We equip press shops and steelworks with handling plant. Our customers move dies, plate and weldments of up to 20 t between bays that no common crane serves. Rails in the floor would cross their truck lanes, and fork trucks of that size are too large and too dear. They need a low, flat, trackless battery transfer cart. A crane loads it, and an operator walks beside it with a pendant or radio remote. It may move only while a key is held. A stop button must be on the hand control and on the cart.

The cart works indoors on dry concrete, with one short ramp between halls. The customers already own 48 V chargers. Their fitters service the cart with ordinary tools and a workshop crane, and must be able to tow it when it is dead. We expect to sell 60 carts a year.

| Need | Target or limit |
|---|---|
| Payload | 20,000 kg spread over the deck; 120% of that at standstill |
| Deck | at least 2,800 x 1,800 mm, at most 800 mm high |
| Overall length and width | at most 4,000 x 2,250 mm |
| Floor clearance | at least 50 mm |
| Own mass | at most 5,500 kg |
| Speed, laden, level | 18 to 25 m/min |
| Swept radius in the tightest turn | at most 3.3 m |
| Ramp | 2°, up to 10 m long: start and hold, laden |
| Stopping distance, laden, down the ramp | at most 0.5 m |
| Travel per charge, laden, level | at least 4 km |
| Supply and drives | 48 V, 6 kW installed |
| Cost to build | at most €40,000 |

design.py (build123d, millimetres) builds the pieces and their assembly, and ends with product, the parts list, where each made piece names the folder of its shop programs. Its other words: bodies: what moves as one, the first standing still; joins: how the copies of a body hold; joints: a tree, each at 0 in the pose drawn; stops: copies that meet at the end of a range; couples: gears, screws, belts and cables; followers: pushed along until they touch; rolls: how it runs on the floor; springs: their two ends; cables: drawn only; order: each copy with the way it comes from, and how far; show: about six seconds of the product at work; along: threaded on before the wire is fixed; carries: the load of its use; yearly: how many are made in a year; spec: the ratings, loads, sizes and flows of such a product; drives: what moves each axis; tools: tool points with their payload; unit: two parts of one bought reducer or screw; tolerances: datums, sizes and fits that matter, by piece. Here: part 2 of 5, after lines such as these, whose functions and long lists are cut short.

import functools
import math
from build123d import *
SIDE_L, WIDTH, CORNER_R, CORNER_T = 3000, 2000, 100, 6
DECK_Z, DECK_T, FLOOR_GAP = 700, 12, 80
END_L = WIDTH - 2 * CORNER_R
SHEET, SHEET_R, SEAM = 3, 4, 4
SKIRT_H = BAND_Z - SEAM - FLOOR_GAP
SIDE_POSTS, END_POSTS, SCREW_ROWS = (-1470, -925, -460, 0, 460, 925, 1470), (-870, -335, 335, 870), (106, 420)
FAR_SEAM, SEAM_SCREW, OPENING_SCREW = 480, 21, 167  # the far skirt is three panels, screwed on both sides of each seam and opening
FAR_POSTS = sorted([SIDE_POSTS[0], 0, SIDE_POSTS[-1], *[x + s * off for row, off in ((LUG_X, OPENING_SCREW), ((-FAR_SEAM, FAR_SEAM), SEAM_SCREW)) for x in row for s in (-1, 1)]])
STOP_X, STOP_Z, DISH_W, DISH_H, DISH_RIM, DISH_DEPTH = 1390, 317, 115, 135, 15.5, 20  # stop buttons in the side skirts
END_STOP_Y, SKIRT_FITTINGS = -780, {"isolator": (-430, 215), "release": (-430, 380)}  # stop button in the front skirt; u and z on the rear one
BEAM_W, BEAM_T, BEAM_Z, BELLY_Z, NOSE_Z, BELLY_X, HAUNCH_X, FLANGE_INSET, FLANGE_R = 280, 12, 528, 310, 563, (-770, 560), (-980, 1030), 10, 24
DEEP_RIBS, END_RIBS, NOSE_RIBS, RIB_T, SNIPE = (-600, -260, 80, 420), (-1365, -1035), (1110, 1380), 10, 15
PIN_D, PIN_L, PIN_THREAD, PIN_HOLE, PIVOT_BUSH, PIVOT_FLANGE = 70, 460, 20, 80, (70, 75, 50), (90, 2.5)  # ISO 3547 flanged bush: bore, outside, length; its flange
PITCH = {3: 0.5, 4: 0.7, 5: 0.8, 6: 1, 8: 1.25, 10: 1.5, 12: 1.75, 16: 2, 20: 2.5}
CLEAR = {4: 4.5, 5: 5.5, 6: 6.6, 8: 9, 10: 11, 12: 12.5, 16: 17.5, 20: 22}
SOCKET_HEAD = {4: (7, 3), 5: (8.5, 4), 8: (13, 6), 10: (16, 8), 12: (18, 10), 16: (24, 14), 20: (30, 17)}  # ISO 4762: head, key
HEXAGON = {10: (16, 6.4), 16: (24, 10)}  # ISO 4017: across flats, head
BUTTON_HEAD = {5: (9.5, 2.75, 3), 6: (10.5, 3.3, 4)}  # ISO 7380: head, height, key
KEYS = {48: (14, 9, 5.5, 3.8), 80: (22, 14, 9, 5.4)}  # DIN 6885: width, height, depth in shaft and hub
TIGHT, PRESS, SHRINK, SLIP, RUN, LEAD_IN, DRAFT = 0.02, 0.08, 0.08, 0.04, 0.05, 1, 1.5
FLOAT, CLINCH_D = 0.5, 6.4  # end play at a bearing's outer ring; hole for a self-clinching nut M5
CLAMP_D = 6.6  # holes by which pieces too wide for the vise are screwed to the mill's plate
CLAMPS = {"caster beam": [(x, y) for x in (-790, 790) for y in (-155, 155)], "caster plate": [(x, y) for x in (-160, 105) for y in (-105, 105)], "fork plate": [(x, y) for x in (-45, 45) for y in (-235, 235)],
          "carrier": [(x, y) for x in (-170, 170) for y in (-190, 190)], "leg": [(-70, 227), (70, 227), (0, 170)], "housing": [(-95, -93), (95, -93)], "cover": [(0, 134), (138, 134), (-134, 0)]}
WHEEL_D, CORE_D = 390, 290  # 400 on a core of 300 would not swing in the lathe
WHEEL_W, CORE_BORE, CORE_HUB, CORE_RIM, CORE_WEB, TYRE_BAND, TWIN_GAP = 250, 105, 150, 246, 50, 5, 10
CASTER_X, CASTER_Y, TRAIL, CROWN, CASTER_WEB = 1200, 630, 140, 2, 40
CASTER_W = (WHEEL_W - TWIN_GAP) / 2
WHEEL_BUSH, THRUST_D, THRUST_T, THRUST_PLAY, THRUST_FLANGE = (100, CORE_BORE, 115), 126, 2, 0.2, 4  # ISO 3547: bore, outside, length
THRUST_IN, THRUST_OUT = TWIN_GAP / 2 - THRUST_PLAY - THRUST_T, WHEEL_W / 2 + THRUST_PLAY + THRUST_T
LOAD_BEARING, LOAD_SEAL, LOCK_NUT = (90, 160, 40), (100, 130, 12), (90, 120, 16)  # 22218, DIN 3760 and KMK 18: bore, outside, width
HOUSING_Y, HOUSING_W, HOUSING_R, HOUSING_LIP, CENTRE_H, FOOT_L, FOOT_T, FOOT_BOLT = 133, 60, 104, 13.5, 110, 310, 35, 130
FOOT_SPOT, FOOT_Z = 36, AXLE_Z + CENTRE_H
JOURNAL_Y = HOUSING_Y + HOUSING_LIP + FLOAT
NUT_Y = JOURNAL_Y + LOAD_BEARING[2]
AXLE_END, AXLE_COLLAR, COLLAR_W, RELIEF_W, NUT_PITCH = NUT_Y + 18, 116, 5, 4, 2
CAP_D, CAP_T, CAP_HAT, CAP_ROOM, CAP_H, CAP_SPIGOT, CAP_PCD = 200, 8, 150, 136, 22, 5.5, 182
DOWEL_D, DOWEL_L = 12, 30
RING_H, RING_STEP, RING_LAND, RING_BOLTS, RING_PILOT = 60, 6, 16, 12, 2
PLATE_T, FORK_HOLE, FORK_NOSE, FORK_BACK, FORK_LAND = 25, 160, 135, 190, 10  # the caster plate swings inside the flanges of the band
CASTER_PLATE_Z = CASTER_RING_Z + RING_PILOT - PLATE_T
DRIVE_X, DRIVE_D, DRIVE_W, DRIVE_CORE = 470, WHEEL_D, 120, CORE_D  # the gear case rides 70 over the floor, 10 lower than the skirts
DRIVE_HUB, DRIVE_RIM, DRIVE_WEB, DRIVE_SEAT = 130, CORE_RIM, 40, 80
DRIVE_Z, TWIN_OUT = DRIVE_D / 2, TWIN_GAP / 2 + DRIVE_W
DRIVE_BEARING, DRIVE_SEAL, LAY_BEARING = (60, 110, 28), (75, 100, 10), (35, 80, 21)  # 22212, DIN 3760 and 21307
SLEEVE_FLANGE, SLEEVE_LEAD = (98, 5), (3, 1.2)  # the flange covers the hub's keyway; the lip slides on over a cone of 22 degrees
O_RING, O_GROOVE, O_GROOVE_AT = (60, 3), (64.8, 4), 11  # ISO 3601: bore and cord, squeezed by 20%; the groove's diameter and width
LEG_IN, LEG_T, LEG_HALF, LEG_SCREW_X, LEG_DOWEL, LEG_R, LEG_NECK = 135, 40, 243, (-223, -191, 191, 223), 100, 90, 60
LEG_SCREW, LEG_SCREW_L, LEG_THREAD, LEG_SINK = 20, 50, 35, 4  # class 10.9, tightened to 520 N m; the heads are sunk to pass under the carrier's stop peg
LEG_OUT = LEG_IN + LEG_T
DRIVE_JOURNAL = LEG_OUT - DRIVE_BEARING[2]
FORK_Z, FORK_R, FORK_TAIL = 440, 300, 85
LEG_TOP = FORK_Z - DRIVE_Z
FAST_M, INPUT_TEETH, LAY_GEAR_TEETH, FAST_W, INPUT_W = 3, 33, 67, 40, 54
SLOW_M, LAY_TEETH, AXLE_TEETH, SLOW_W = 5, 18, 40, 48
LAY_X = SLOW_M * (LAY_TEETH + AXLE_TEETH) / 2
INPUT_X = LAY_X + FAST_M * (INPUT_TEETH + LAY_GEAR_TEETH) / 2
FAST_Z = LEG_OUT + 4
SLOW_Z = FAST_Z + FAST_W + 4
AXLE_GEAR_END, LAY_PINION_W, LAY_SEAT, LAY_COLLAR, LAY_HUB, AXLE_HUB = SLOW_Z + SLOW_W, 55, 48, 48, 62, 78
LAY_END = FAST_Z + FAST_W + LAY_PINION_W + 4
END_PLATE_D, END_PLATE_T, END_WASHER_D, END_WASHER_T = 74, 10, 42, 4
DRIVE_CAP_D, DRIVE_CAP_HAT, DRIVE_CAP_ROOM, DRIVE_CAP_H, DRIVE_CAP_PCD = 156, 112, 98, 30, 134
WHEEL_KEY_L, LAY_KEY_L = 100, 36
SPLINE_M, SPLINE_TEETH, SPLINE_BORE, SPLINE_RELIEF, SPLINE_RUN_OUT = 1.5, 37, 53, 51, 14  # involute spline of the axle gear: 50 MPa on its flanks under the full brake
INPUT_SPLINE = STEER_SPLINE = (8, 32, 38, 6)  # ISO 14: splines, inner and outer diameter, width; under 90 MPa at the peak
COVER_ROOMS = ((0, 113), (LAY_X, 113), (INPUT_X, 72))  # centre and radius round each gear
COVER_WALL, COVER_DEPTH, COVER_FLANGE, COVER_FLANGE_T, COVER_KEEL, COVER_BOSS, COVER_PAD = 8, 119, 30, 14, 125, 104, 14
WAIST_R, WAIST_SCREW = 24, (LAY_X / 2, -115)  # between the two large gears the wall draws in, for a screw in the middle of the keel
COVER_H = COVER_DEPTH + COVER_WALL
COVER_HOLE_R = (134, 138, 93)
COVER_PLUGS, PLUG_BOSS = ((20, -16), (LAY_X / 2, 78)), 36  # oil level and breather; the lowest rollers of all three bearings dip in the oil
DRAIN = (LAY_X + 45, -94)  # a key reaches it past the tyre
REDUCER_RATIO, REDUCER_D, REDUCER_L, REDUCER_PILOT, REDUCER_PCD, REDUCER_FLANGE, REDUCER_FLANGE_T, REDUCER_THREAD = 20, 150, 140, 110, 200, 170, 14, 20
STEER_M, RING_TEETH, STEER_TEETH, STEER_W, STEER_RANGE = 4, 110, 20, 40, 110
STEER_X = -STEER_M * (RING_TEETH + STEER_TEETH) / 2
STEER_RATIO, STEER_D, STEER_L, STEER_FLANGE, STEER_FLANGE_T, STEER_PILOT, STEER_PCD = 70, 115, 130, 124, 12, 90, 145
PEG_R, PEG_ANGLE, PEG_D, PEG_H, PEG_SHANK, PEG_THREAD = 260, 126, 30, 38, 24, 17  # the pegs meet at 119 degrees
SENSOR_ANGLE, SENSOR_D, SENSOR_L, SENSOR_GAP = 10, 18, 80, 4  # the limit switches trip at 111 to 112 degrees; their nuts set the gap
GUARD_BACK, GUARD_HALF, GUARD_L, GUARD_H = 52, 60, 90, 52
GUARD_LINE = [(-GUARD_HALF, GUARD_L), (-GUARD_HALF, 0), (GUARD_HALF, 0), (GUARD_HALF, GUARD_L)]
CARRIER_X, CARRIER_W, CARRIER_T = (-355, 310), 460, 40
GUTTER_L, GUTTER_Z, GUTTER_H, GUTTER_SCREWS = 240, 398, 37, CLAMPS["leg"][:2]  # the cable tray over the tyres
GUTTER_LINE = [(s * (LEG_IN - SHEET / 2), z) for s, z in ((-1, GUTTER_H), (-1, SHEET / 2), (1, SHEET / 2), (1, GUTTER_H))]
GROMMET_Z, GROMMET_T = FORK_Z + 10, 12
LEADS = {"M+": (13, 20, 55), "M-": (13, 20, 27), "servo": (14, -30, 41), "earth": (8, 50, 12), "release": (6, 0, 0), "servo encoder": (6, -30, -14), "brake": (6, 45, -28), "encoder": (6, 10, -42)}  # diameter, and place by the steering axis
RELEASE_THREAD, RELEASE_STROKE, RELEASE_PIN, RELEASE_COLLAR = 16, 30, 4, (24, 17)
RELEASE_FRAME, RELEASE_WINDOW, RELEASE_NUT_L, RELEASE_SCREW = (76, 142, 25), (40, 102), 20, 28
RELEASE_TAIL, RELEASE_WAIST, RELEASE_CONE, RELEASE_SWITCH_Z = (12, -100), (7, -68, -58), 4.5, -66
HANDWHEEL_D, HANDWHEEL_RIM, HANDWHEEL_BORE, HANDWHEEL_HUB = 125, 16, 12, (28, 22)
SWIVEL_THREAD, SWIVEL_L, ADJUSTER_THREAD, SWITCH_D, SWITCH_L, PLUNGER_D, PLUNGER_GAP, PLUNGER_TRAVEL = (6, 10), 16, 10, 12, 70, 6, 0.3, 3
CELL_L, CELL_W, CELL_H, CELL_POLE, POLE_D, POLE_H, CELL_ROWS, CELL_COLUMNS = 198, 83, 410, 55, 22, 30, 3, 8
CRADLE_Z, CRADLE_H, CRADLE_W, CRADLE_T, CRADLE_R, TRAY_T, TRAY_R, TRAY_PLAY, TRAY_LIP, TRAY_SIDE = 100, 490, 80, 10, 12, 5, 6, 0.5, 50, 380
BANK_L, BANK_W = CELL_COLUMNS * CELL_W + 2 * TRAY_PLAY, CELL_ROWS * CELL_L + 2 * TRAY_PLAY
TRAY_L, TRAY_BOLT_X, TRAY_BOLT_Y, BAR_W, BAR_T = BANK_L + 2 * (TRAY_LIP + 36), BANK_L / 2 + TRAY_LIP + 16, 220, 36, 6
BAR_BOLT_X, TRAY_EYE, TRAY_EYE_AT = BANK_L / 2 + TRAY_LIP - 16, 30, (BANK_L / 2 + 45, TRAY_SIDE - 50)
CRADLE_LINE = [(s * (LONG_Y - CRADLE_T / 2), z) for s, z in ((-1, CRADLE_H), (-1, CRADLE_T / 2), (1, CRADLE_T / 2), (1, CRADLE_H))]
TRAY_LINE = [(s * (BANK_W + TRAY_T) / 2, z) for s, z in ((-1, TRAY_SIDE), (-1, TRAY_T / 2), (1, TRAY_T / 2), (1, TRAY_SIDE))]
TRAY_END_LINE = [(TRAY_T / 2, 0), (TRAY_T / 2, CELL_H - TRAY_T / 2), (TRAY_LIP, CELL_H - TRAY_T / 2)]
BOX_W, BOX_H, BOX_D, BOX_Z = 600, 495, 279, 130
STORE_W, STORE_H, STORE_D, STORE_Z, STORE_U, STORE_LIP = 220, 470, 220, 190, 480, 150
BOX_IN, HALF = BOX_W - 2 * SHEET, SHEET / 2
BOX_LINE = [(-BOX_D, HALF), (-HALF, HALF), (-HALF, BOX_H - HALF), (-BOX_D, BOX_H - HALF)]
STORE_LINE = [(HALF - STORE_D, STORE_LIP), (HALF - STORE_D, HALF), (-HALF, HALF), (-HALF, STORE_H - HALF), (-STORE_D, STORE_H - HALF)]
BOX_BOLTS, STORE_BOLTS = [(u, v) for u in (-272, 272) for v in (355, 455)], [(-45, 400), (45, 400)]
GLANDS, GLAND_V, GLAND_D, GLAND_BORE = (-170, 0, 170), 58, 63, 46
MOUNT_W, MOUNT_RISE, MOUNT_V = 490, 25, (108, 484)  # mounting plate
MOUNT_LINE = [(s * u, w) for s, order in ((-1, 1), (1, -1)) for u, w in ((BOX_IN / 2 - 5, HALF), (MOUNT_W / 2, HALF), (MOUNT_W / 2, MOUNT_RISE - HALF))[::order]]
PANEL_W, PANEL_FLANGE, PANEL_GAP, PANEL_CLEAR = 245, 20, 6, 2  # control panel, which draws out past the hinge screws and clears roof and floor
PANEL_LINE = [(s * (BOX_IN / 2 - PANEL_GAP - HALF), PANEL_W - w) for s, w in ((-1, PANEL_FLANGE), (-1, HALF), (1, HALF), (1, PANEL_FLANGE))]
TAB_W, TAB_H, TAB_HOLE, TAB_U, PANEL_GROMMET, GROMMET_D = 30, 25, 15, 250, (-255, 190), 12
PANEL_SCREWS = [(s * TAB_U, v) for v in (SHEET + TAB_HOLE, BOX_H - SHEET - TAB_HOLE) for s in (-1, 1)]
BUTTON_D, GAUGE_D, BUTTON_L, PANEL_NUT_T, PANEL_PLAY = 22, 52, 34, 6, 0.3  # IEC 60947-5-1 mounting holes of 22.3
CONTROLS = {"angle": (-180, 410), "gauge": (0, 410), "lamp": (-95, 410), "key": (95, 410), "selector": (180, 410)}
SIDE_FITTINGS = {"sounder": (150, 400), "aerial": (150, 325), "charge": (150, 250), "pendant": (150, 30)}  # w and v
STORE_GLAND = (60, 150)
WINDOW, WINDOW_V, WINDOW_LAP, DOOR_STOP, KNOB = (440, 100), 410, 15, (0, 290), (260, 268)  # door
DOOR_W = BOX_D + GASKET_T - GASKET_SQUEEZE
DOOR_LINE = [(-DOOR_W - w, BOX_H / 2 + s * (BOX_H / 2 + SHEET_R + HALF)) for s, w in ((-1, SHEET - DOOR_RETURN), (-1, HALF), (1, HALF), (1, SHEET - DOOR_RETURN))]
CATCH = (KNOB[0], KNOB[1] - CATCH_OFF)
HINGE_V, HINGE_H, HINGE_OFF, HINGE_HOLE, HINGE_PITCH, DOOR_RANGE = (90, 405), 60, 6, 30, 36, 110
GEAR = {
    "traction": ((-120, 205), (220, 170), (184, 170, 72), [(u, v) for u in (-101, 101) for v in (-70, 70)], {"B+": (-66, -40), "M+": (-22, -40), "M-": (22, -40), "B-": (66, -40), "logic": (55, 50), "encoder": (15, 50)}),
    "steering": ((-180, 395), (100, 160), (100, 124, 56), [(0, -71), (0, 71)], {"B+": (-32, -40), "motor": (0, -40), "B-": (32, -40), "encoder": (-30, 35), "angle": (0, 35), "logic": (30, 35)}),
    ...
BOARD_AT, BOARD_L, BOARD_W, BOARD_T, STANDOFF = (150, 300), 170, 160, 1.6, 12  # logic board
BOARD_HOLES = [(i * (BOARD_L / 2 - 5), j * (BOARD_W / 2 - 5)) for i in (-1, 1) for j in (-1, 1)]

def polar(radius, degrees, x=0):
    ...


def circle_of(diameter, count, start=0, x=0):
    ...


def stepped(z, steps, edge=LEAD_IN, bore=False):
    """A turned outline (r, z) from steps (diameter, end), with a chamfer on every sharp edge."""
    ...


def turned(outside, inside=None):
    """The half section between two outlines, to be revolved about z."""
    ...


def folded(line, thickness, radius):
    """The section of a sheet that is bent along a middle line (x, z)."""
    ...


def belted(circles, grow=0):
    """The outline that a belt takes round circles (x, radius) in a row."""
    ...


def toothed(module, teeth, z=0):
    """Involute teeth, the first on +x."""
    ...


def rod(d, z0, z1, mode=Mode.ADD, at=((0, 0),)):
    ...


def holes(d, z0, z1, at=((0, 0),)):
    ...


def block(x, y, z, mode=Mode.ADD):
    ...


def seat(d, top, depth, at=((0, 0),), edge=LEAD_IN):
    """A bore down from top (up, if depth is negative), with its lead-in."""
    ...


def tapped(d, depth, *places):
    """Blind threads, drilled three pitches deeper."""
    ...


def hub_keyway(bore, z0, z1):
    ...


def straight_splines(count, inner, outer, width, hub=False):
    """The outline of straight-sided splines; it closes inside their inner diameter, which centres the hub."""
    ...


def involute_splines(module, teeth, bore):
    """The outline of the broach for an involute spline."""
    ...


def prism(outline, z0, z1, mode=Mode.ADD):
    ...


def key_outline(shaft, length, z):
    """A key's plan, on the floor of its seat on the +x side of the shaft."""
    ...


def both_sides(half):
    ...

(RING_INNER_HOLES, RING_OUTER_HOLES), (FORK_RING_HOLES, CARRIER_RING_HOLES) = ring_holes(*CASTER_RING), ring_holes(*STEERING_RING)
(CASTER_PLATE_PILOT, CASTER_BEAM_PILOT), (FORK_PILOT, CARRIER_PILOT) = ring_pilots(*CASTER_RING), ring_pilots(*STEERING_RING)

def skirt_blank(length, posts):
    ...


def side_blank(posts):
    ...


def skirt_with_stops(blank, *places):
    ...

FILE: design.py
def far_panel(start, end):
    whole = side_blank(FAR_POSTS)
    with BuildSketch() as panel:
        add(whole)
        with Locations(((start + end) / 2, FLOOR_GAP + SKIRT_H / 2)):
            RectangleRounded(end - start - 2, SKIRT_H, 2, mode=Mode.INTERSECT)
    return panel.sketch


def make_far_skirt():
    with BuildPart() as part:
        extrude(far_panel(-FAR_SEAM, FAR_SEAM), SHEET)
    return part.part


def make_far_rear_skirt():
    return skirt_with_stops(far_panel(-SIDE_L / 2, -FAR_SEAM), -STOP_X)


def make_far_front_skirt():
    return skirt_with_stops(far_panel(FAR_SEAM, SIDE_L / 2), STOP_X)


def make_end_skirt():
    return skirt_with_stops(skirt_blank(END_L, END_POSTS), END_STOP_Y)


def make_box_skirt():
    with BuildPart() as part:
        extrude(skirt_blank(END_L, END_POSTS), SHEET)
        holes(GLAND_D + 1, 0, SHEET, [(u, BOX_Z + GLAND_V) for u in GLANDS])
        holes(GAUGE_D + PANEL_PLAY, 0, SHEET, [SKIRT_FITTINGS["isolator"]])
        with Locations(SKIRT_FITTINGS["release"]):
            Hole(RELEASE_COLLAR[0] / 2 + 1, SHEET)
            with GridLocations(2 * RELEASE_SCREW, 0, 2, 1):
                Hole(CLEAR[6] / 2, SHEET)
    return part.part


# ---------------------------------------------------------------- Brake release
RELEASE_STOP_Z, HANDWHEEL_PIN_Z = -RELEASE_NUT_L - RELEASE_STROKE - RELEASE_PIN / 2, RELEASE_COLLAR[1] + 2 * RELEASE_PIN
RELEASE_OUT = stepped(RELEASE_TAIL[1], [(RELEASE_TAIL[0], RELEASE_STOP_Z + RELEASE_PIN), (RELEASE_THREAD, 0), RELEASE_COLLAR, (HANDWHEEL_BORE - SLIP, RELEASE_COLLAR[1] + HANDWHEEL_HUB[1])])
RELEASE_SCREW_THREAD, RELEASE_RELIEF, RELEASE_TURN = 12, RELEASE_THREAD - 1.5 * PITCH[RELEASE_THREAD], 360 * RELEASE_STROKE / PITCH[RELEASE_THREAD]


def make_release_frame():
    """Along y from the skirt: the spindle's nut, the window for its cone and the switch, and the abutment of the cable's sheath."""
    (wide, long, thick), side = RELEASE_FRAME, (RELEASE_FRAME[0] - RELEASE_WINDOW[0]) / 2
    with BuildPart() as part:
        with BuildSketch():
            RectangleRounded(wide, long, 4, align=(Align.CENTER, Align.MIN))
            with Locations((0, RELEASE_NUT_L)):
                RectangleRounded(*RELEASE_WINDOW, 5, align=(Align.CENTER, Align.MIN), mode=Mode.SUBTRACT)
        extrude(amount=thick)
        for d, y in ((RELEASE_THREAD, 0), (ADJUSTER_THREAD, long)):
            with Locations(Plane.XZ.offset(-y)), Locations((0, thick / 2)):
                Hole(d / 2, RELEASE_NUT_L)
        with Locations(Plane.YZ.offset(-wide / 2)), Locations((-RELEASE_SWITCH_Z, thick / 2)):
            Hole(SWITCH_D / 2, side)
        tapped(6, RELEASE_SCREW_THREAD, *[Plane.XZ.location * Pos(s * RELEASE_SCREW, thick / 2) for s in (-1, 1)])
    return part.part


def make_release_spindle():
    """Only with its collar home does the switch's plunger stand in the waist."""
    (d, start, end), tail = RELEASE_WAIST, RELEASE_TAIL[0]
    with BuildPart() as part:
        revolve(turned(RELEASE_OUT), Axis.Z)
        revolve(turned([(tail / 2, start - RELEASE_CONE), (tail / 2, end)], [(d / 2, start), (d / 2, end)]), Axis.Z, mode=Mode.SUBTRACT)
        relief(RELEASE_RELIEF, -RELIEF_W, 0)
        tapped(*SWIVEL_THREAD, (0, 0, RELEASE_TAIL[1]))
        with Locations(Plane.YZ), Locations((0, RELEASE_STOP_Z), (0, HANDWHEEL_PIN_Z)):
            Hole(RELEASE_PIN / 2, tail)
    return part.part


# ---------------------------------------------------------------- Load wheels
def wheel_pockets(width, hub, rim, web):
    """The drafted pockets on both sides of a cast wheel's web."""
    lean = (width - web) / 2 * math.tan(math.radians(2 * DRAFT))
    with BuildSketch(Plane.XZ) as pockets:
        with BuildSketch(mode=Mode.PRIVATE) as pocket:
            Polygon((hub / 2 + lean, web / 2), (rim / 2 - lean, web / 2), (rim / 2 + lean, width - web / 2), (hub / 2 - lean, width - web / 2), align=None)
            fillet(vertices().group_by(Axis.Y)[0], 10)
        add(pocket.sketch)
        mirror(about=Plane.XZ)
    return pockets.sketch


CORE_OUT, CORE_IN = stepped(-WHEEL_W / 2, [(CORE_D, WHEEL_W / 2)]), stepped(-WHEEL_W / 2, [(CORE_BORE, WHEEL_W / 2)], 2, bore=True)
CORE_POCKETS = (WHEEL_W, CORE_HUB, CORE_RIM, CORE_WEB)


def make_wheel_core():
    with BuildPart() as part:
        revolve(turned(CORE_OUT, CORE_IN), Axis.Z)
        revolve(wheel_pockets(*CORE_POCKETS), Axis.Z, mode=Mode.SUBTRACT)
    return part.part


CASTER_CORE_OUT, CASTER_CORE_IN = stepped(-CASTER_W / 2, [(CORE_D, CASTER_W / 2)]), stepped(-CASTER_W / 2, [(CORE_BORE, CASTER_W / 2)], 2, bore=True)
CASTER_POCKETS = (CASTER_W, CORE_HUB, CORE_RIM, CASTER_WEB)


def make_caster_core():
    with BuildPart() as part:
        revolve(turned(CASTER_CORE_OUT, CASTER_CORE_IN), Axis.Z)
        revolve(wheel_pockets(*CASTER_POCKETS), Axis.Z, mode=Mode.SUBTRACT)
    return part.part


def tyre(diameter, width, core, crown=0):
    r, band, half = diameter / 2, core / 2 + TYRE_BAND, width / 2
    with BuildPart() as part:
        with BuildSketch(Plane.XZ) as section:
            with BuildLine():
                Polyline((r - crown, half), (band, half), (band, -half), (r - crown, -half))
                ThreePointArc((r - crown, -half), (r, 0), (r - crown, half)) if crown else Line((r, -half), (r, half))
            make_face()
            fillet(section.vertices().group_by(Axis.X)[-1], 8)
        revolve(axis=Axis.Z)
    return part.part


def tyre_band(width, core):
    """The steel band of a press-on tyre, on which its tread is cast."""
    with BuildPart() as part:
        revolve(turned(stepped(-width / 2, [(core + 2 * TYRE_BAND, width / 2)], 0), stepped(-width / 2, [(core - PRESS, width / 2)], bore=True)), Axis.Z)
    return part.part


JOURNAL_D, THREAD_Y = LOAD_BEARING[0] + TIGHT, NUT_Y + RELIEF_W - 1
AXLE_OUT = stepped(-AXLE_END, [(LOCK_NUT[0], -NUT_Y + 1), (JOURNAL_D, -JOURNAL_Y), (LOAD_SEAL[0], -WHEEL_W / 2 - COLLAR_W), (AXLE_COLLAR, -WHEEL_W / 2), (CORE_BORE + PRESS, WHEEL_W / 2), (LOAD_SEAL[0], JOURNAL_Y),
                               (JOURNAL_D, NUT_Y - 1), (LOCK_NUT[0], AXLE_END)])
LOOSE_D = WHEEL_BUSH[0] - RUN
CASTER_AXLE_OUT = stepped(-AXLE_END, [(LOCK_NUT[0], -NUT_Y + 1), (JOURNAL_D, -JOURNAL_Y), (LOAD_SEAL[0], -WHEEL_W / 2), (CORE_BORE + PRESS, -TWIN_GAP / 2), (THRUST_D, THRUST_IN), (LOOSE_D, THRUST_OUT),
                                      (JOURNAL_D, NUT_Y - 1), (LOCK_NUT[0], AXLE_END)])
THRUST_SLEEVE_OUT = stepped(THRUST_OUT, [(THRUST_D, THRUST_OUT + THRUST_FLANGE), (LOAD_SEAL[0], JOURNAL_Y)], 0.5)
THRUST_SLEEVE_IN = stepped(THRUST_OUT, [(LOAD_BEARING[0] + 2 * RUN, JOURNAL_Y)], 0.5, bore=True)
AXLE_RELIEF = LOCK_NUT[0] - 1.5 * NUT_PITCH


def relief(d, z0, z1):
    """The groove in which a thread runs out."""
    revolve(turned([(d / 2 + 4, z0), (d / 2 + 4, z1)], [(d / 2, z0), (d / 2, z1)]), Axis.Z, mode=Mode.SUBTRACT)


def wheel_axle(outline):
    with BuildPart() as part:
        revolve(turned(outline), Axis.Z)
        relief(AXLE_RELIEF, THREAD_Y - RELIEF_W, THREAD_Y)
        relief(AXLE_RELIEF, -THREAD_Y, RELIEF_W - THREAD_Y)
    return part.part


def make_load_axle():
    return wheel_axle(AXLE_OUT)


def make_caster_axle():
    return wheel_axle(CASTER_AXLE_OUT)


def make_thrust_sleeve():
    """Clamped behind the bearing, it keeps the loose half of a caster's wheel on its journal."""
    with BuildPart() as part:
        revolve(turned(THRUST_SLEEVE_OUT, THRUST_SLEEVE_IN), Axis.Z)
    return part.part


def make_thrust_washer():
    with BuildPart() as part:
        with BuildSketch():
            Circle(THRUST_D / 2)
            Circle(WHEEL_BUSH[0] / 2 + 0.3, mode=Mode.SUBTRACT)
        extrude(amount=THRUST_T)
    return part.part


def housing_outline(stock=0):
    """The plummer block as cast, foot toward -y."""
    with BuildSketch() as outline:
        Circle(HOUSING_R)
        Rectangle(2 * HOUSING_R, CENTRE_H, align=(Align.CENTER, Align.MAX))
        with Locations((0, -CENTRE_H - stock)):
            Rectangle(FOOT_L, FOOT_T + stock + 3, align=(Align.CENTER, Align.MIN))
        fillet([v for v in outline.vertices() if abs(v.Y - (FOOT_T + 3 - CENTRE_H)) < 0.01], 4)
    return outline.sketch


CAP_HOLES = circle_of(CAP_PCD, 4, 45)


def make_bearing_housing():
    with BuildPart() as part:
        extrude(housing_outline(5), HOUSING_W, taper=DRAFT)
        block((-FOOT_L, FOOT_L), (-2 * CENTRE_H, -CENTRE_H), (0, HOUSING_W), Mode.SUBTRACT)
        seat(LOAD_BEARING[1] + SLIP, HOUSING_W, HOUSING_W - HOUSING_LIP)
        seat(LOAD_SEAL[1], HOUSING_LIP, HOUSING_LIP)
        tapped(8, 18, *[(x, y, HOUSING_W) for x, y in CAP_HOLES])
        holes(CLAMP_D, 0, HOUSING_W, CLAMPS["housing"])
        with Locations(Plane.ZX.offset(FOOT_T - CENTRE_H)), Locations(*[(HOUSING_W / 2, s * FOOT_BOLT) for s in (-1, 1)]):
            Hole(CLEAR[20] / 2, FOOT_T)
            Cylinder(FOOT_SPOT / 2, 10, align=(Align.CENTER, Align.CENTER, Align.MIN), mode=Mode.SUBTRACT)
        with Locations(Plane.XZ.offset(CENTRE_H)), Locations((0, HOUSING_W / 2)):
            Hole(DOWEL_D / 2, DOWEL_L / 2)
    return part.part


def cap_room(z, d, top):
    """The recess in a cap, and the thread for its grease nipple."""
    return [(d / 2 + 0.5, z), (d / 2, z + 0.5), (d / 2, top - CAP_T), (8 / 2, top - CAP_T), (8 / 2, top)]


CAP_OUT = stepped(-CAP_SPIGOT, [(LOAD_BEARING[1] - 2 * RUN, 0), (CAP_D, CAP_T), (CAP_HAT, CAP_H)])
CAP_IN = cap_room(-CAP_SPIGOT, CAP_ROOM, CAP_H)


def make_bearing_cap():
    with BuildPart() as part:
        revolve(turned(CAP_OUT, CAP_IN), Axis.Z)
        holes(CLEAR[8], 0, CAP_T, CAP_HOLES)
    return part.part


def wheel_leg(height, window):
    """Stands on a housing's foot, and is welded under a caster plate or between the axle plates."""
    with BuildPart() as part:
        with BuildSketch():
            Rectangle(FOOT_L, height, align=(Align.CENTER, Align.MIN))
            if window:
                with Locations((0, height / 2)):
                    SlotOverall(*window, mode=Mode.SUBTRACT)
        extrude(amount=HOUSING_W)
        tapped(20, 40, *[Plane.XZ.location * Pos(s * FOOT_BOLT, HOUSING_W / 2) for s in (-1, 1)])
        with Locations(Plane.XZ), Locations((0, HOUSING_W / 2)):
            Hole(DOWEL_D / 2, DOWEL_L / 2)
    return part.part


def make_fork_leg():
    return wheel_leg(CASTER_PLATE_Z - FOOT_Z, None)


def make_fixed_leg():
    return wheel_leg(BEAM_Z - FOOT_Z, (170, 90))


def make_caster_plate():
    with BuildPart() as part:
        with BuildSketch() as plan:
            with Locations((-FORK_BACK, 0)):
                Rectangle(FORK_BACK + FORK_NOSE, 2 * (HOUSING_Y + HOUSING_W + FORK_LAND), align=(Align.MIN, Align.CENTER))
            fillet(plan.vertices().group_by(Axis.X)[-1], 40)
            fillet(plan.vertices().group_by(Axis.X)[0], 20)
            Circle(FORK_HOLE / 2, mode=Mode.SUBTRACT)
        extrude(amount=PLATE_T)
        seat(CASTER_PLATE_PILOT, PLATE_T, RING_PILOT, edge=0.5)
        holes(CLEAR[16], 0, PLATE_T, RING_INNER_HOLES)
        holes(CLAMP_D, 0, PLATE_T, CLAMPS["caster plate"])
    return part.part


# ---------------------------------------------------------------- Drive unit
DRIVE_CORE_OUT, DRIVE_CORE_IN = stepped(-DRIVE_W / 2, [(DRIVE_CORE, DRIVE_W / 2)]), stepped(-DRIVE_W / 2, [(DRIVE_SEAT, DRIVE_W / 2)], bore=True)
DRIVE_POCKETS = (DRIVE_W, DRIVE_HUB, DRIVE_RIM, DRIVE_WEB)


def make_drive_core():
    with BuildPart() as part:
        revolve(turned(DRIVE_CORE_OUT, DRIVE_CORE_IN), Axis.Z)
        revolve(wheel_pockets(*DRIVE_POCKETS), Axis.Z, mode=Mode.SUBTRACT)
        hub_keyway(DRIVE_SEAT, -DRIVE_W / 2, DRIVE_W / 2)
    return part.part


DRIVE_AXLE_ENDS, DRIVE_JOURNAL_D = (1 - LEG_OUT, AXLE_GEAR_END - 1), DRIVE_BEARING[0] + TIGHT
DRIVE_SEAT_D, SPLINE_Z = DRIVE_SEAT + PRESS, SLOW_Z - SPLINE_RUN_OUT  # shrunk on, each wheel holds 10,000 N m
DRIVE_AXLE_BODY = stepped(DRIVE_AXLE_ENDS[0], [(DRIVE_JOURNAL_D, 1 - TWIN_OUT), (DRIVE_SEAT_D, -TWIN_GAP / 2), (DRIVE_SEAT + 12, TWIN_GAP / 2), (DRIVE_SEAT_D, TWIN_OUT - 1), (DRIVE_JOURNAL_D, SPLINE_Z)])
# The O-rings slide on over long lead-ins; the one at the gear's end runs down to the tips of the spline.
DRIVE_AXLE_BODY[1] = (DRIVE_JOURNAL_D / 2, DRIVE_AXLE_ENDS[0] + SLEEVE_LEAD[0])
DRIVE_AXLE_BODY[-2:] = [(DRIVE_JOURNAL_D / 2, SPLINE_Z - SLEEVE_LEAD[0]), (SPLINE_M * (SPLINE_TEETH + 2) / 2, SPLINE_Z)]
AXLE_KEYS = [(DRIVE_SEAT, WHEEL_KEY_L, s * (TWIN_GAP + DRIVE_W) / 2) for s in (-1, 1)]
END_THREAD = 30


def make_drive_axle():
    with BuildPart() as part:
        revolve(turned(DRIVE_AXLE_BODY), Axis.Z)
        rod(SPLINE_RELIEF, SPLINE_Z, SLOW_Z)
        extrude(toothed(SPLINE_M, SPLINE_TEETH, SLOW_Z), DRIVE_AXLE_ENDS[1] - SLOW_Z, dir=(0, 0, 1))
        tapped(16, END_THREAD, *[(0, 0, z) for z in DRIVE_AXLE_ENDS])
        for key in AXLE_KEYS:
            extrude(key_outline(*key), 20, mode=Mode.SUBTRACT)
    return part.part


SLEEVE_TRACK = (TWIN_OUT + SLEEVE_FLANGE[1], DRIVE_JOURNAL - SLEEVE_LEAD[0])
SLEEVE_OUT = stepped(TWIN_OUT, [(SLEEVE_FLANGE[0], SLEEVE_TRACK[0]), (DRIVE_SEAL[0], DRIVE_JOURNAL)], 0.5)[:-2] + [(DRIVE_SEAL[0] / 2, SLEEVE_TRACK[1]), (DRIVE_SEAL[0] / 2 - SLEEVE_LEAD[1], DRIVE_JOURNAL)]
SLEEVE_IN = stepped(TWIN_OUT, [(DRIVE_BEARING[0] + 2 * RUN, DRIVE_JOURNAL)], 0.5, bore=True)
O_GROOVE_Z = [TWIN_OUT + O_GROOVE_AT + s * O_GROOVE[1] / 2 for s in (-1, 1)]


def make_seal_sleeve():
    """The lip's track to DIN 3760: case-hardened and plunge-ground. An O-ring seals its bore on the axle."""
    with BuildPart() as part:
        revolve(turned(SLEEVE_OUT, SLEEVE_IN), Axis.Z)
        fillet(part.edges().filter_by(GeomType.CIRCLE).filter_by_position(Axis.Z, SLEEVE_TRACK[0] - 0.1, SLEEVE_TRACK[0] + 0.1).sort_by(SortBy.RADIUS)[0], 0.8)
        holes(O_GROOVE[0], *O_GROOVE_Z)
    return part.part


def washer(outside, screw, thickness):
    with BuildPart() as part:
        with BuildSketch():
            Circle(outside / 2)
            Circle(CLEAR[screw] / 2, mode=Mode.SUBTRACT)
        extrude(amount=thickness)
    return part.part


def make_end_plate():
    """It clamps bearing and gear on the drive axle, and takes the wheels' side thrust. Its bolt is tightened to 140 N m."""
    return washer(END_PLATE_D, 16, END_PLATE_T)


def make_end_washer():
    """It only keeps a pinion or a peg in its place. Its bolt is tightened to 12 N m."""
    return washer(END_WASHER_D, 10, END_WASHER_T)


def tip_diameter(module, teeth):
    return module * (teeth + 2)


AXLE_GEAR_OUT = stepped(LEG_OUT, [(AXLE_HUB, SLOW_Z), (tip_diameter(SLOW_M, AXLE_TEETH), AXLE_GEAR_END)], 0)
AXLE_GEAR_IN = stepped(LEG_OUT, [(DRIVE_BEARING[0], SLOW_Z), (SPLINE_BORE, AXLE_GEAR_END)], bore=True)
LAY_GEAR_OUT = stepped(LEG_OUT, [(LAY_HUB, FAST_Z), (tip_diameter(FAST_M, LAY_GEAR_TEETH), FAST_Z + FAST_W)], 0)
LAY_GEAR_IN = stepped(LEG_OUT, [(LAY_SEAT, FAST_Z + FAST_W)], bore=True)

INPUT_OUT, INPUT_IN = stepped(FAST_Z - 2, [(tip_diameter(FAST_M, INPUT_TEETH), FAST_Z - 2 + INPUT_W)], 0), stepped(FAST_Z - 2, [(INPUT_SPLINE[1], FAST_Z - 2 + INPUT_W)], bore=True)
STEER_OUT, STEER_IN = stepped(0, [(tip_diameter(STEER_M, STEER_TEETH), STEER_W)], 0), stepped(0, [(STEER_SPLINE[1], STEER_W)], bore=True)
AXLE_BROACH, INPUT_BROACH, STEER_BROACH = involute_splines(SPLINE_M, SPLINE_TEETH, SPLINE_BORE), straight_splines(*INPUT_SPLINE, hub=True), straight_splines(*STEER_SPLINE, hub=True)


def gear(module, teeth, outside, inside, splines=None):
    """A splined or keyed spur gear, with its teeth on the last step of its blank."""
    with BuildPart() as part:
        extrude(toothed(module, teeth, outside[-2][1]), outside[-1][1] - outside[-2][1], dir=(0, 0, 1))
        if len(outside) > 2:
            rod(2 * outside[0][0], outside[0][1], outside[1][1])
        revolve(turned(inside), Axis.Z, mode=Mode.SUBTRACT)
        if splines:
            prism(splines, inside[0][1], inside[-1][1], Mode.SUBTRACT)
        else:
            hub_keyway(2 * inside[1][0], inside[0][1], inside[-1][1])
    return part.part


def make_axle_gear():
    return gear(SLOW_M, AXLE_TEETH, AXLE_GEAR_OUT, AXLE_GEAR_IN, AXLE_BROACH)


def make_lay_gear():
    return gear(FAST_M, LAY_GEAR_TEETH, LAY_GEAR_OUT, LAY_GEAR_IN)


def make_input_pinion():
    return gear(FAST_M, INPUT_TEETH, INPUT_OUT, INPUT_IN, INPUT_BROACH)


def make_steering_pinion():
    return gear(STEER_M, STEER_TEETH, STEER_OUT, STEER_IN, STEER_BROACH)


LAY_PINION, LAY_KEY = (FAST_Z + FAST_W, FAST_Z + FAST_W + LAY_PINION_W), (LAY_SEAT, LAY_KEY_L, (LEG_OUT + FAST_Z + FAST_W) / 2)
LAY_INNER = stepped(LEG_OUT - LAY_BEARING[2], [(LAY_BEARING[0] + TIGHT, LEG_OUT), (LAY_SEAT + SHRINK, LAY_PINION[0] + 1)])[:-2] + [((LAY_SEAT + SHRINK) / 2, LAY_PINION[0])]
LAY_OUTER = [(LAY_COLLAR / 2, LAY_PINION[1])] + stepped(LAY_PINION[1], [(LAY_COLLAR, LAY_END), (LAY_BEARING[0] + TIGHT, LAY_END + LAY_BEARING[2])])[2:]


def make_layshaft():
    with BuildPart() as part:
        extrude(toothed(SLOW_M, LAY_TEETH, LAY_PINION[0]), LAY_PINION_W, dir=(0, 0, 1))
        revolve(turned(LAY_INNER), Axis.Z)
        revolve(turned(LAY_OUTER), Axis.Z)
        extrude(key_outline(*LAY_KEY), 20, mode=Mode.SUBTRACT)
    return part.part


COVER_HOLES = [polar(COVER_HOLE_R[k], s * a, COVER_ROOMS[k][0]) for k, a in ((0, 165), (0, 122), (1, 56), (2, 62), (2, 20)) for s in (-1, 1)] + [(LAY_X / 2, COVER_HOLE_R[0]), WAIST_SCREW]
COVER_DOWELS, COVER_DOWEL_D, COVER_DOWEL_L = [polar(COVER_HOLE_R[0], 143), polar(COVER_HOLE_R[2], 0, INPUT_X)], 8, 28
REDUCER_HOLES, DRIVE_CAP_HOLES = circle_of(REDUCER_PCD, 4, 45, INPUT_X), circle_of(DRIVE_CAP_PCD, 4, 45)
LEG_TOP_PLANE, LAY_RELIEF = Plane.ZX.offset(LEG_TOP), LAY_BEARING[1] - 12
GEAR_LEG_SEAT, OUTER_LEG_SEAT = (-SLIP, DRIVE_BEARING[2]), (SLIP, DRIVE_BEARING[2] + FLOAT)  # fit and depth: one ring is held, the other floats


def cover_flange(grow=0, keel=COVER_KEEL):
    """The joint face of the gear case, cut flat where it would come near the floor."""
    with BuildSketch() as outline:
        add(belted(COVER_ROOMS, COVER_FLANGE + grow))
        with Locations((0, -keel - grow)):
            Rectangle(4 * INPUT_X, COVER_KEEL, align=(Align.CENTER, Align.MAX), mode=Mode.SUBTRACT)
    return outline.sketch


def leg_outline(geared, stock=0):
    with BuildSketch() as outline:
        Polygon(*both_sides([polar(LEG_R, -30), (LEG_HALF, LEG_TOP - LEG_NECK), (LEG_HALF, LEG_TOP + stock)]), align=None)
        Circle(LEG_R)
        if geared:
            add(cover_flange())
            with Locations((INPUT_X, 0)):
                RectangleRounded(REDUCER_FLANGE, REDUCER_FLANGE, 12)
    return outline.sketch


def leg_features(fit, depth):
    """What both legs have: the axle's bearing seat and seal bore, and the screws and dowels of the top edge."""
    seat(DRIVE_BEARING[1] + fit, LEG_T, depth)
    seat(DRIVE_SEAL[1], LEG_T - depth, LEG_T - depth)
    holes(CLAMP_D, 0, LEG_T, CLAMPS["leg"])
    tapped(LEG_SCREW, LEG_THREAD, *[LEG_TOP_PLANE.location * Pos(LEG_T / 2, x) for x in LEG_SCREW_X])
    with Locations(LEG_TOP_PLANE), Locations(*[(LEG_T / 2, s * LEG_DOWEL) for s in (-1, 1)]):
        Hole(DOWEL_D / 2, DOWEL_L / 2)


def make_gear_leg():
    with BuildPart() as part:
        extrude(leg_outline(True), LEG_T)
        leg_features(*GEAR_LEG_SEAT)
        seat(LAY_BEARING[1], LEG_T, LAY_BEARING[2], [(LAY_X, 0)])
        holes(LAY_RELIEF, LEG_T - LAY_BEARING[2] - 2, LEG_T, [(LAY_X, 0)])
        seat(REDUCER_PILOT, LEG_T, LEG_T, [(INPUT_X, 0)])
        tapped(10, REDUCER_THREAD, *[(x, y, 0) for x, y in REDUCER_HOLES])
        holes(16, 0, LEG_T, [DRAIN])
        tapped(8, 18, *[(x, y, LEG_T) for x, y in COVER_HOLES])
        holes(COVER_DOWEL_D, LEG_T - COVER_DOWEL_L / 2, LEG_T, COVER_DOWELS)
    return part.part


def make_outer_leg():
    with BuildPart() as part:
        extrude(leg_outline(False), LEG_T)
        leg_features(*OUTER_LEG_SEAT)
        tapped(8, 18, *[(x, y, LEG_T) for x, y in DRIVE_CAP_HOLES])
    return part.part


DRIVE_CAP_OUT = stepped(0, [(DRIVE_CAP_D, CAP_T), (DRIVE_CAP_HAT, DRIVE_CAP_H)])
DRIVE_CAP_IN = [(DRIVE_BEARING[1] / 2 + 1, 0), (DRIVE_BEARING[1] / 2 + 0.5, FLOAT)] + cap_room(FLOAT, DRIVE_CAP_ROOM, DRIVE_CAP_H)


def make_drive_cap():
    with BuildPart() as part:
        revolve(turned(DRIVE_CAP_OUT, DRIVE_CAP_IN), Axis.Z)
        holes(CLEAR[8], 0, CAP_T, DRIVE_CAP_HOLES)
    return part.part


COVER_SEAT_Z, COVER_SEAT_DEPTH, COVER_TOP, COVER_SPOT = LAY_END - LEG_OUT, LAY_BEARING[2] + FLOAT, COVER_H + COVER_PAD, 16


def cover_plan(grow=0):
    """The outline round the gears, with its waist."""
    (x0, r), (x1, _) = COVER_ROOMS[:2]
    centre = ((x0 + x1) / 2, -math.sqrt((r + WAIST_R) ** 2 - ((x1 - x0) / 2) ** 2))
    with BuildSketch() as plan:
        add(belted(COVER_ROOMS, grow))
        Polygon((x0, 0), (x0, -2 * r), (x1, -2 * r), (x1, 0), align=None, mode=Mode.SUBTRACT)
        Polygon((x0, 0), centre, (x1, 0), align=None)
        with Locations((x0, 0), (x1, 0)):
            Circle(r + grow)
        with Locations(centre):
            Circle(WAIST_R - grow, mode=Mode.SUBTRACT)
    return plan.sketch


def cover_room(below=0):
    """The room round the gears, less the boss of the layshaft's bearing."""
    with BuildPart() as room:
        extrude(Pos(0, 0, -below) * cover_plan(below * math.tan(math.radians(DRAFT))), COVER_DEPTH + below, taper=DRAFT)
        fillet(room.edges().group_by(Axis.Z)[-1], 6)
        with Locations((LAY_X, 0, COVER_SEAT_Z)):
            Cone(COVER_BOSS / 2 - 1, COVER_BOSS / 2, COVER_DEPTH - COVER_SEAT_Z, align=(Align.CENTER, Align.CENTER, Align.MIN), mode=Mode.SUBTRACT)
        fillet(room.faces().filter_by(Plane.XY).sort_by(Axis.Z)[-1].inner_wires().edges(), 3)
    return room.part


def cover_body(stock=0):
    """The outside of the gear cover as cast, with stock on its joint face and on its bosses."""
    lean, rise = math.tan(math.radians(DRAFT)), COVER_TOP + stock - COVER_DEPTH
    with BuildPart() as part:
        extrude(cover_plan(COVER_WALL), COVER_H, taper=DRAFT)
        fillet(part.edges().group_by(Axis.Z)[-1], 6 + COVER_WALL)
        extrude(Pos(0, 0, -stock) * cover_flange(stock * lean, COVER_KEEL + 3), COVER_FLANGE_T + stock, taper=DRAFT)
        with Locations((LAY_X, 0, COVER_DEPTH)):
            Cone(COVER_BOSS / 2, COVER_BOSS / 2 - 2 * lean * rise, rise, align=(Align.CENTER, Align.CENTER, Align.MIN))
        with Locations(*[(x, y, COVER_DEPTH) for x, y in COVER_PLUGS]):
            Cone(PLUG_BOSS / 2, PLUG_BOSS / 2 - 2 * lean * rise, rise, align=(Align.CENTER, Align.CENTER, Align.MIN))
        for z in (COVER_FLANGE_T, COVER_H):
            fillet(max(part.faces().filter_by(Plane.XY).filter_by_position(Axis.Z, z - 0.1, z + 0.1), key=lambda f: f.area).inner_wires().edges(), 3)
    return part.part


def make_gear_cover():
    with BuildPart() as part:
        add(cover_body())
        add(cover_room(1), mode=Mode.SUBTRACT)
        block((-INPUT_X, 2 * INPUT_X), (-2 * COVER_KEEL, -COVER_KEEL), (0, COVER_FLANGE_T), Mode.SUBTRACT)
        seat(LAY_BEARING[1], COVER_SEAT_Z, -COVER_SEAT_DEPTH, [(LAY_X, 0)])
        holes(LAY_RELIEF, COVER_SEAT_Z, COVER_SEAT_Z + COVER_SEAT_DEPTH + 2, [(LAY_X, 0)])
        holes(CLEAR[8], 0, COVER_FLANGE_T, COVER_HOLES)
        holes(COVER_SPOT, COVER_FLANGE_T - 2, COVER_FLANGE_T, COVER_HOLES)
        holes(COVER_DOWEL_D, 0, COVER_FLANGE_T, COVER_DOWELS)
        holes(16, COVER_DEPTH, COVER_TOP, COVER_PLUGS)
        holes(CLAMP_D, 0, COVER_FLANGE_T, CLAMPS["cover"])
    return part.part


LEG_SCREWS, LEG_DOWELS = ([(x, j * (LEG_IN + LEG_T / 2)) for j in (-1, 1) for x in row] for row in (LEG_SCREW_X, (-LEG_DOWEL, LEG_DOWEL)))
STEER_HOLES, FORK_PEGS = circle_of(STEER_PCD, 4, 45, STEER_X), [polar(PEG_R, s * PEG_ANGLE) for s in (-1, 1)]
SENSORS, EARTH_HOLE = [polar(PEG_R, s * SENSOR_ANGLE) for s in (-1, 1)], (170, 40)


def make_fork_plate():
    with BuildPart() as part:
        extrude(belted(((STEER_X, FORK_TAIL), (0, FORK_R))), PLATE_T)
        holes(FORK_HOLE, 0, PLATE_T)
        seat(FORK_PILOT, PLATE_T, RING_PILOT, edge=0.5)
        holes(CLEAR[16], 0, PLATE_T, FORK_RING_HOLES)
        holes(CLEAR[LEG_SCREW], 0, PLATE_T, LEG_SCREWS)
        holes(FOOT_SPOT, PLATE_T - LEG_SINK, PLATE_T, LEG_SCREWS)
        holes(DOWEL_D, 0, PLATE_T, LEG_DOWELS)
        seat(STEER_PILOT, PLATE_T, PLATE_T, [(STEER_X, 0)])
        holes(10, 0, PLATE_T, STEER_HOLES + [EARTH_HOLE])
        holes(PEG_SHANK, 0, PLATE_T, FORK_PEGS)
        holes(CLAMP_D, 0, PLATE_T, CLAMPS["fork plate"])
    return part.part


def make_pinion_guard():
    with BuildPart() as part:
        extrude(folded(GUARD_LINE, SHEET, SHEET_R), GUARD_H / 2, both=True)
    return part.part


def make_cable_tray():
    with BuildPart() as part:
        extrude(folded(GUTTER_LINE, SHEET, SHEET_R), GUTTER_L / 2, both=True)
        with Locations(Plane.YZ):
            holes(CLINCH_D, -LEG_IN, LEG_IN, [(x, DRIVE_Z + y - GUTTER_Z) for x, y in GUTTER_SCREWS])
    return part.part


def make_axis_grommet():
    """Squeezed into the fork plate, it grips each lead, so that they twist in the long loop above it. A knife slit lets each lead into its hole"""
    with BuildPart() as part:
        with BuildSketch():
            Circle(FORK_HOLE / 2 + 1)
            for d, x, y in LEADS.values():
                with Locations((x, y)):
                    Circle(d / 2, mode=Mode.SUBTRACT)
        extrude(amount=GROMMET_T)
    return part.part


def make_carrier():
    """Drawn with its underside up, as it is machined."""
    with BuildPart() as part:
        with BuildSketch():
            with Locations((CARRIER_X[0], 0)):
                Rectangle(CARRIER_X[1] - CARRIER_X[0], CARRIER_W, align=(Align.MIN, Align.CENTER))
            Circle(FORK_HOLE / 2, mode=Mode.SUBTRACT)
        extrude(amount=CARRIER_T)
        seat(CARRIER_PILOT, CARRIER_T, RING_PILOT, edge=0.5)
        holes(CLEAR[16], 0, CARRIER_T, CARRIER_RING_HOLES)
        holes(PEG_SHANK, 0, CARRIER_T, [(PEG_R, 0)])
        holes(SENSOR_D + 0.5, 0, CARRIER_T, SENSORS)
        holes(CLAMP_D, 0, CARRIER_T, CLAMPS["carrier"])
    return part.part


PEG_OUT = stepped(2 - PLATE_T, [(PEG_SHANK + SLIP, 0), (PEG_D, PEG_H)])


def make_stop_peg():
    with BuildPart() as part:
        revolve(turned(PEG_OUT), Axis.Z)
        tapped(10, PEG_THREAD, (0, 0, PEG_OUT[0][1]))
    return part.part


# ---------------------------------------------------------------- Battery tray
def make_cradle():
    with BuildPart() as part:
        extrude(folded(CRADLE_LINE, CRADLE_T, CRADLE_R), CRADLE_W / 2, both=True)
        holes(10, 0, CRADLE_T, [(s * TRAY_BOLT_Y, 0) for s in (-1, 1)])
    return part.part


def make_tray():
    with BuildPart() as part:
        extrude(folded(TRAY_LINE, TRAY_T, TRAY_R), TRAY_L / 2, both=True)
        holes(CLEAR[10], 0, TRAY_T, [(i * TRAY_BOLT_Y, j * TRAY_BOLT_X) for i in (-1, 1) for j in (-1, 1)])
        with Locations(Plane.YZ):  # lifting eyes
            holes(TRAY_EYE, -BANK_W, BANK_W, [(s * TRAY_EYE_AT[0], TRAY_EYE_AT[1]) for s in (-1, 1)])
    return part.part


def make_tray_end():
    with BuildPart() as part:
        extrude(folded(TRAY_END_LINE, TRAY_T, TRAY_R), BANK_W / 2, both=True)
        chamfer(part.edges().filter_by(Axis.X).group_by(Axis.Z)[0], SNIPE)  # drains, clear of the tray's bends
        holes(CLEAR[8], CELL_H - TRAY_T, CELL_H, [(BAR_BOLT_X - BANK_L / 2, s * CELL_L / 2) for s in (-1, 1)])
    return part.part


def make_hold_down_bar():
    with BuildPart() as part:
        with BuildSketch():
            RectangleRounded(BANK_L + 2 * TRAY_LIP, BAR_W, 6)
        extrude(amount=BAR_T)
        holes(CLEAR[8], 0, BAR_T, [(s * BAR_BOLT_X, 0) for s in (-1, 1)])
    return part.part


# ---------------------------------------------------------------- Control box and pendant box
BACK = Plane((0, 0, 0), x_dir=(0, -1, 0), z_dir=(-1, 0, 0))  # u, v, w


def make_box_body():
    with BuildPart() as part:
        extrude(folded(BOX_LINE, SHEET, SHEET_R), BOX_IN / 2, both=True)
        with Locations(BACK):
            holes(CLEAR[10], 0, SHEET, BOX_BOLTS)
            holes(GLAND_D + 1, 0, SHEET, [(u, GLAND_V) for u in GLANDS])
    return part.part


def box_side(depth, height):
    with BuildSketch() as blank:
        Rectangle(depth, height, align=(Align.MIN, Align.MIN))
        fillet(blank.vertices().group_by(Axis.X)[0], SHEET + SHEET_R)
    return blank.sketch


HINGE_W = DOOR_W + SHEET + HINGE_OFF
SIDE_HINGE_HOLES = [(HINGE_W - HINGE_HOLE, v + s * HINGE_PITCH / 2) for v in HINGE_V for s in (-1, 1)]
DOOR_HINGE_HOLES = [(HINGE_HOLE - HINGE_OFF - BOX_W / 2, v) for _, v in SIDE_HINGE_HOLES]


def make_hinge_side():
    with BuildPart() as part:
        extrude(box_side(BOX_D, BOX_H), SHEET)
        holes(BUTTON_D + PANEL_PLAY, 0, SHEET, [SIDE_FITTINGS["sounder"], SIDE_FITTINGS["aerial"]])
        holes(GAUGE_D + PANEL_PLAY, 0, SHEET, [SIDE_FITTINGS["charge"]])
        holes(CLINCH_D, 0, SHEET, SIDE_HINGE_HOLES)
    return part.part


def make_socket_side():
    with BuildPart() as part:
        extrude(box_side(BOX_D, BOX_H), SHEET)
        holes(BUTTON_D + PANEL_PLAY, 0, SHEET, [SIDE_FITTINGS["pendant"]])
    return part.part


GEAR_HOLES = [(u + du, v + dv) for (u, v), _, _, screws, _ in GEAR.values() for du, dv in screws]
STANDOFF_HOLES = [(BOARD_AT[0] + u, BOARD_AT[1] + v) for u, v in BOARD_HOLES]


def make_mounting_plate():
    with BuildPart() as part:
        extrude(Pos(0, MOUNT_V[0], 0) * folded(MOUNT_LINE, SHEET, SHEET_R), MOUNT_V[1] - MOUNT_V[0], dir=(0, 1, 0))
        holes(CLEAR[10], 0, SHEET, BOX_BOLTS)
        holes(CLINCH_D, 0, MOUNT_RISE, GEAR_HOLES)
        holes(3, 0, MOUNT_RISE, STANDOFF_HOLES)
    return part.part


def make_control_panel():
    with BuildPart() as part:
        extrude(Pos(0, BOX_H / 2, 0) * folded(PANEL_LINE, SHEET, SHEET_R), BOX_H / 2 - SHEET - PANEL_CLEAR, both=True)
        for name, place in CONTROLS.items():
            holes((GAUGE_D if name in ("gauge", "angle") else BUTTON_D) + PANEL_PLAY, PANEL_W - SHEET, PANEL_W, [place])
        holes(CLINCH_D, PANEL_W - SHEET, PANEL_W, [CATCH])
        holes(CLEAR[6], PANEL_W - SHEET, PANEL_W, PANEL_SCREWS)
        holes(GROMMET_D, PANEL_W - SHEET, PANEL_W, [PANEL_GROMMET])
    return part.part


def make_panel_tab():
    with BuildPart() as part:
        with BuildSketch() as blank:
            Rectangle(TAB_W, TAB_H, align=(Align.CENTER, Align.MIN))
            fillet(blank.vertices().group_by(Axis.Y)[-1], 6)
        extrude(amount=SHEET)
        holes(CLINCH_D, 0, SHEET, [(0, TAB_HOLE)])
    return part.part


def make_door():
    """Its returns stiffen it against the gasket, and the upper one covers the joint."""
    with BuildPart() as part:
        extrude(folded(DOOR_LINE, SHEET, SHEET_R), BOX_W / 2, both=True)
        with BuildSketch(BACK.offset(DOOR_W)):
            with Locations((0, WINDOW_V)):
                RectangleRounded(*WINDOW, 12)
        extrude(amount=SHEET, mode=Mode.SUBTRACT)
        with Locations(BACK):
            holes(BUTTON_D + PANEL_PLAY, DOOR_W, DOOR_W + SHEET, [DOOR_STOP, KNOB])
            holes(CLINCH_D, DOOR_W, DOOR_W + SHEET, DOOR_HINGE_HOLES)
    return part.part


def make_window():
    with BuildPart() as part:
        with BuildSketch():
            RectangleRounded(WINDOW[0] + 2 * WINDOW_LAP, WINDOW[1] + 2 * WINDOW_LAP, 10)
        extrude(amount=SHEET)
    return part.part


def make_pendant_box():
    with BuildPart() as part:
        extrude(folded(STORE_LINE, SHEET, SHEET_R), STORE_W / 2 - SHEET, both=True)
        with Locations(BACK):
            holes(CLEAR[10], 0, SHEET, STORE_BOLTS)
        holes(BUTTON_D + PANEL_PLAY, 0, SHEET, [(-STORE_GLAND[1], -STORE_GLAND[0])])
    return part.part


def make_pendant_box_side():
    with BuildPart() as part:
        extrude(box_side(STORE_D, STORE_H), SHEET)
    return part.part


def make_logic_board():
    with BuildPart() as part:
        with BuildSketch():
            Rectangle(BOARD_L, BOARD_W)
        extrude(amount=BOARD_T)
        holes(3.2, 0, BOARD_T, BOARD_HOLES)
    return part.part


# ---------------------------------------------------------------- Bought parts
def hexagon(across, z0, z1, mode=Mode.ADD):
    with BuildSketch(Plane.XY.offset(z0)) as outline:
        RegularPolygon(across / 2, 6, major_radius=False)
    extrude(outline.sketch, z1 - z0, mode=mode)


@functools.cache
def socket_screw(d, length):
    head, key = SOCKET_HEAD[d]
    with BuildPart() as part:
        revolve(turned(stepped(-length, [(d, 0), (head, d)], 0.6)), Axis.Z)
        hexagon(key, 0.45 * d, d, Mode.SUBTRACT)
    return part.part


@functools.cache
def hex_bolt(d, length):
    with BuildPart() as part:
        rod(d, -length, 0)
        hexagon(HEXAGON[d][0], 0, HEXAGON[d][1])
    return part.part


@functools.cache
def button_screw(d, length):
    head, height, key = BUTTON_HEAD[d]
    with BuildPart() as part:
        revolve(turned([(d / 2, -length), (d / 2, 0), (head / 2, 0), (head / 2, 0.15 * height), (0.42 * head, 0.6 * height), (0.25 * head, height)]), Axis.Z)
        hexagon(key, 0.4 * height, height, Mode.SUBTRACT)
    return part.part


def make_lid_screw():
    with BuildPart() as part:
        revolve(turned([(4, -16), (4, -4.96), (8.96, 0)]), Axis.Z)
        hexagon(5, -3, 0, Mode.SUBTRACT)
    return part.part


def make_board_screw():
    with BuildPart() as part:
        revolve(turned([(1.5, -6), (1.5, 0), (2.8, 0), (2.8, 1.1), (1.6, 2.4)]), Axis.Z)
    return part.part


def nut(d, across, height):
    with BuildPart() as part:
        hexagon(across, 0, height)
        holes(d, 0, height)
    return part.part


def insert_nut(d, across, height, overall):
    with BuildPart() as part:
        hexagon(across, 0, height)
        rod(0.8 * across, height, overall)
        holes(d, 0, overall)
    return part.part


def make_clinch_nut():
    with BuildPart() as part:
        rod(8.7, 0, 2)
        rod(CLINCH_D, -0.9, 0)
        holes(5, -0.9, 2)
    return part.part


def make_wheel_bush():
    bore, outside, length = WHEEL_BUSH
    with BuildPart() as part:
        revolve(turned(stepped(-length / 2, [(outside + PRESS, length / 2)]), stepped(-length / 2, [(bore, length / 2)], 0.5, bore=True)), Axis.Z)
    return part.part


def make_pivot_bush():
    (bore, outside, length), (flange, thick) = PIVOT_BUSH, PIVOT_FLANGE
    with BuildPart() as part:
        revolve(turned(stepped(thick - length, [(outside + PRESS, 0), (flange, thick)], 0.5), stepped(thick - length, [(bore, thick)], bore=True)), Axis.Z)
    return part.part


def edge_bush(bore, flange):
    with BuildPart() as part:
        revolve(turned(stepped(-16, [(bore + 1.6, 0), (flange, 3)]), stepped(-16, [(bore - 8, 3)], bore=True)), Axis.Z)
    return part.part


def make_panel_grommet():
    with BuildPart() as part:
        revolve(turned(stepped(-SHEET - 2, [(GROMMET_D + 2, -SHEET), (GROMMET_D + 0.4, 0), (GROMMET_D + 4, 2)], 0), stepped(-SHEET - 2, [(6, 2)], 0.5, bore=True)), Axis.Z)
    return part.part


def dowel(d, length):
    with BuildPart() as part:
        revolve(turned(stepped(0, [(d, length)], d / 10)), Axis.Z)
    return part.part


def parallel_key(shaft, length):
    with BuildPart() as part:
        extrude(key_outline(shaft, length, 0), KEYS[shaft][1])
    return part.part


def inner_ring(bore, outside, width):
    """A bearing's inner ring, with its rollers or balls as one band"""
    step = (outside - bore) / 4
    with BuildPart() as part:
        revolve(turned(stepped(0, [(bore + step, 0.15 * width), (outside - step, 0.85 * width), (bore + step, width)], 0), stepped(0, [(bore, width)], bore=True)), Axis.Z)
    return part.part


def outer_ring(bore, outside, width):
    step = (outside - bore) / 4
    with BuildPart() as part:
        revolve(turned(stepped(0, [(outside, width)]), stepped(0, [(outside - 1.5 * step, 0.15 * width - RUN), (outside - step + RUN, 0.85 * width + RUN), (outside - 1.5 * step, width)], 0)), Axis.Z)
    return part.part


def lip_seal(shaft, outside, width):
    r, rim = shaft / 2, outside / 2
    with BuildPart() as part:
        revolve(turned([(rim, 0), (rim, width)], [(r + 2, 0), (r - 0.2, 0.7 * width), (r + 1, 0.85 * width), (r + 4, 0.85 * width), (r + 5, 3), (rim - 3, 3), (rim - 3, width)]), Axis.Z)
    return part.part


def make_lock_nut():
    bore, outside, width = LOCK_NUT
    with BuildPart() as part:
        revolve(turned([(outside / 2 - 6, 0), (outside / 2, 4), (outside / 2, width)], [(bore / 2, 0), (bore / 2, width)]), Axis.Z)
        with PolarLocations(outside / 2, 4):
            Box(8, 10, 2 * width, mode=Mode.SUBTRACT)
    return part.part


def make_grease_nipple():
    with BuildPart() as part:
        revolve(turned([(4, -6), (4, 0), (2.5, 0), (2.5, 7), (3.25, 9), (2, 12)]), Axis.Z)
        hexagon(10, 0, 4)
    return part.part


def make_oil_plug():
    with BuildPart() as part:
        rod(16, -12, 0)
        rod(21, 0, 4)
        hexagon(8, -3, 4, Mode.SUBTRACT)
    return part.part
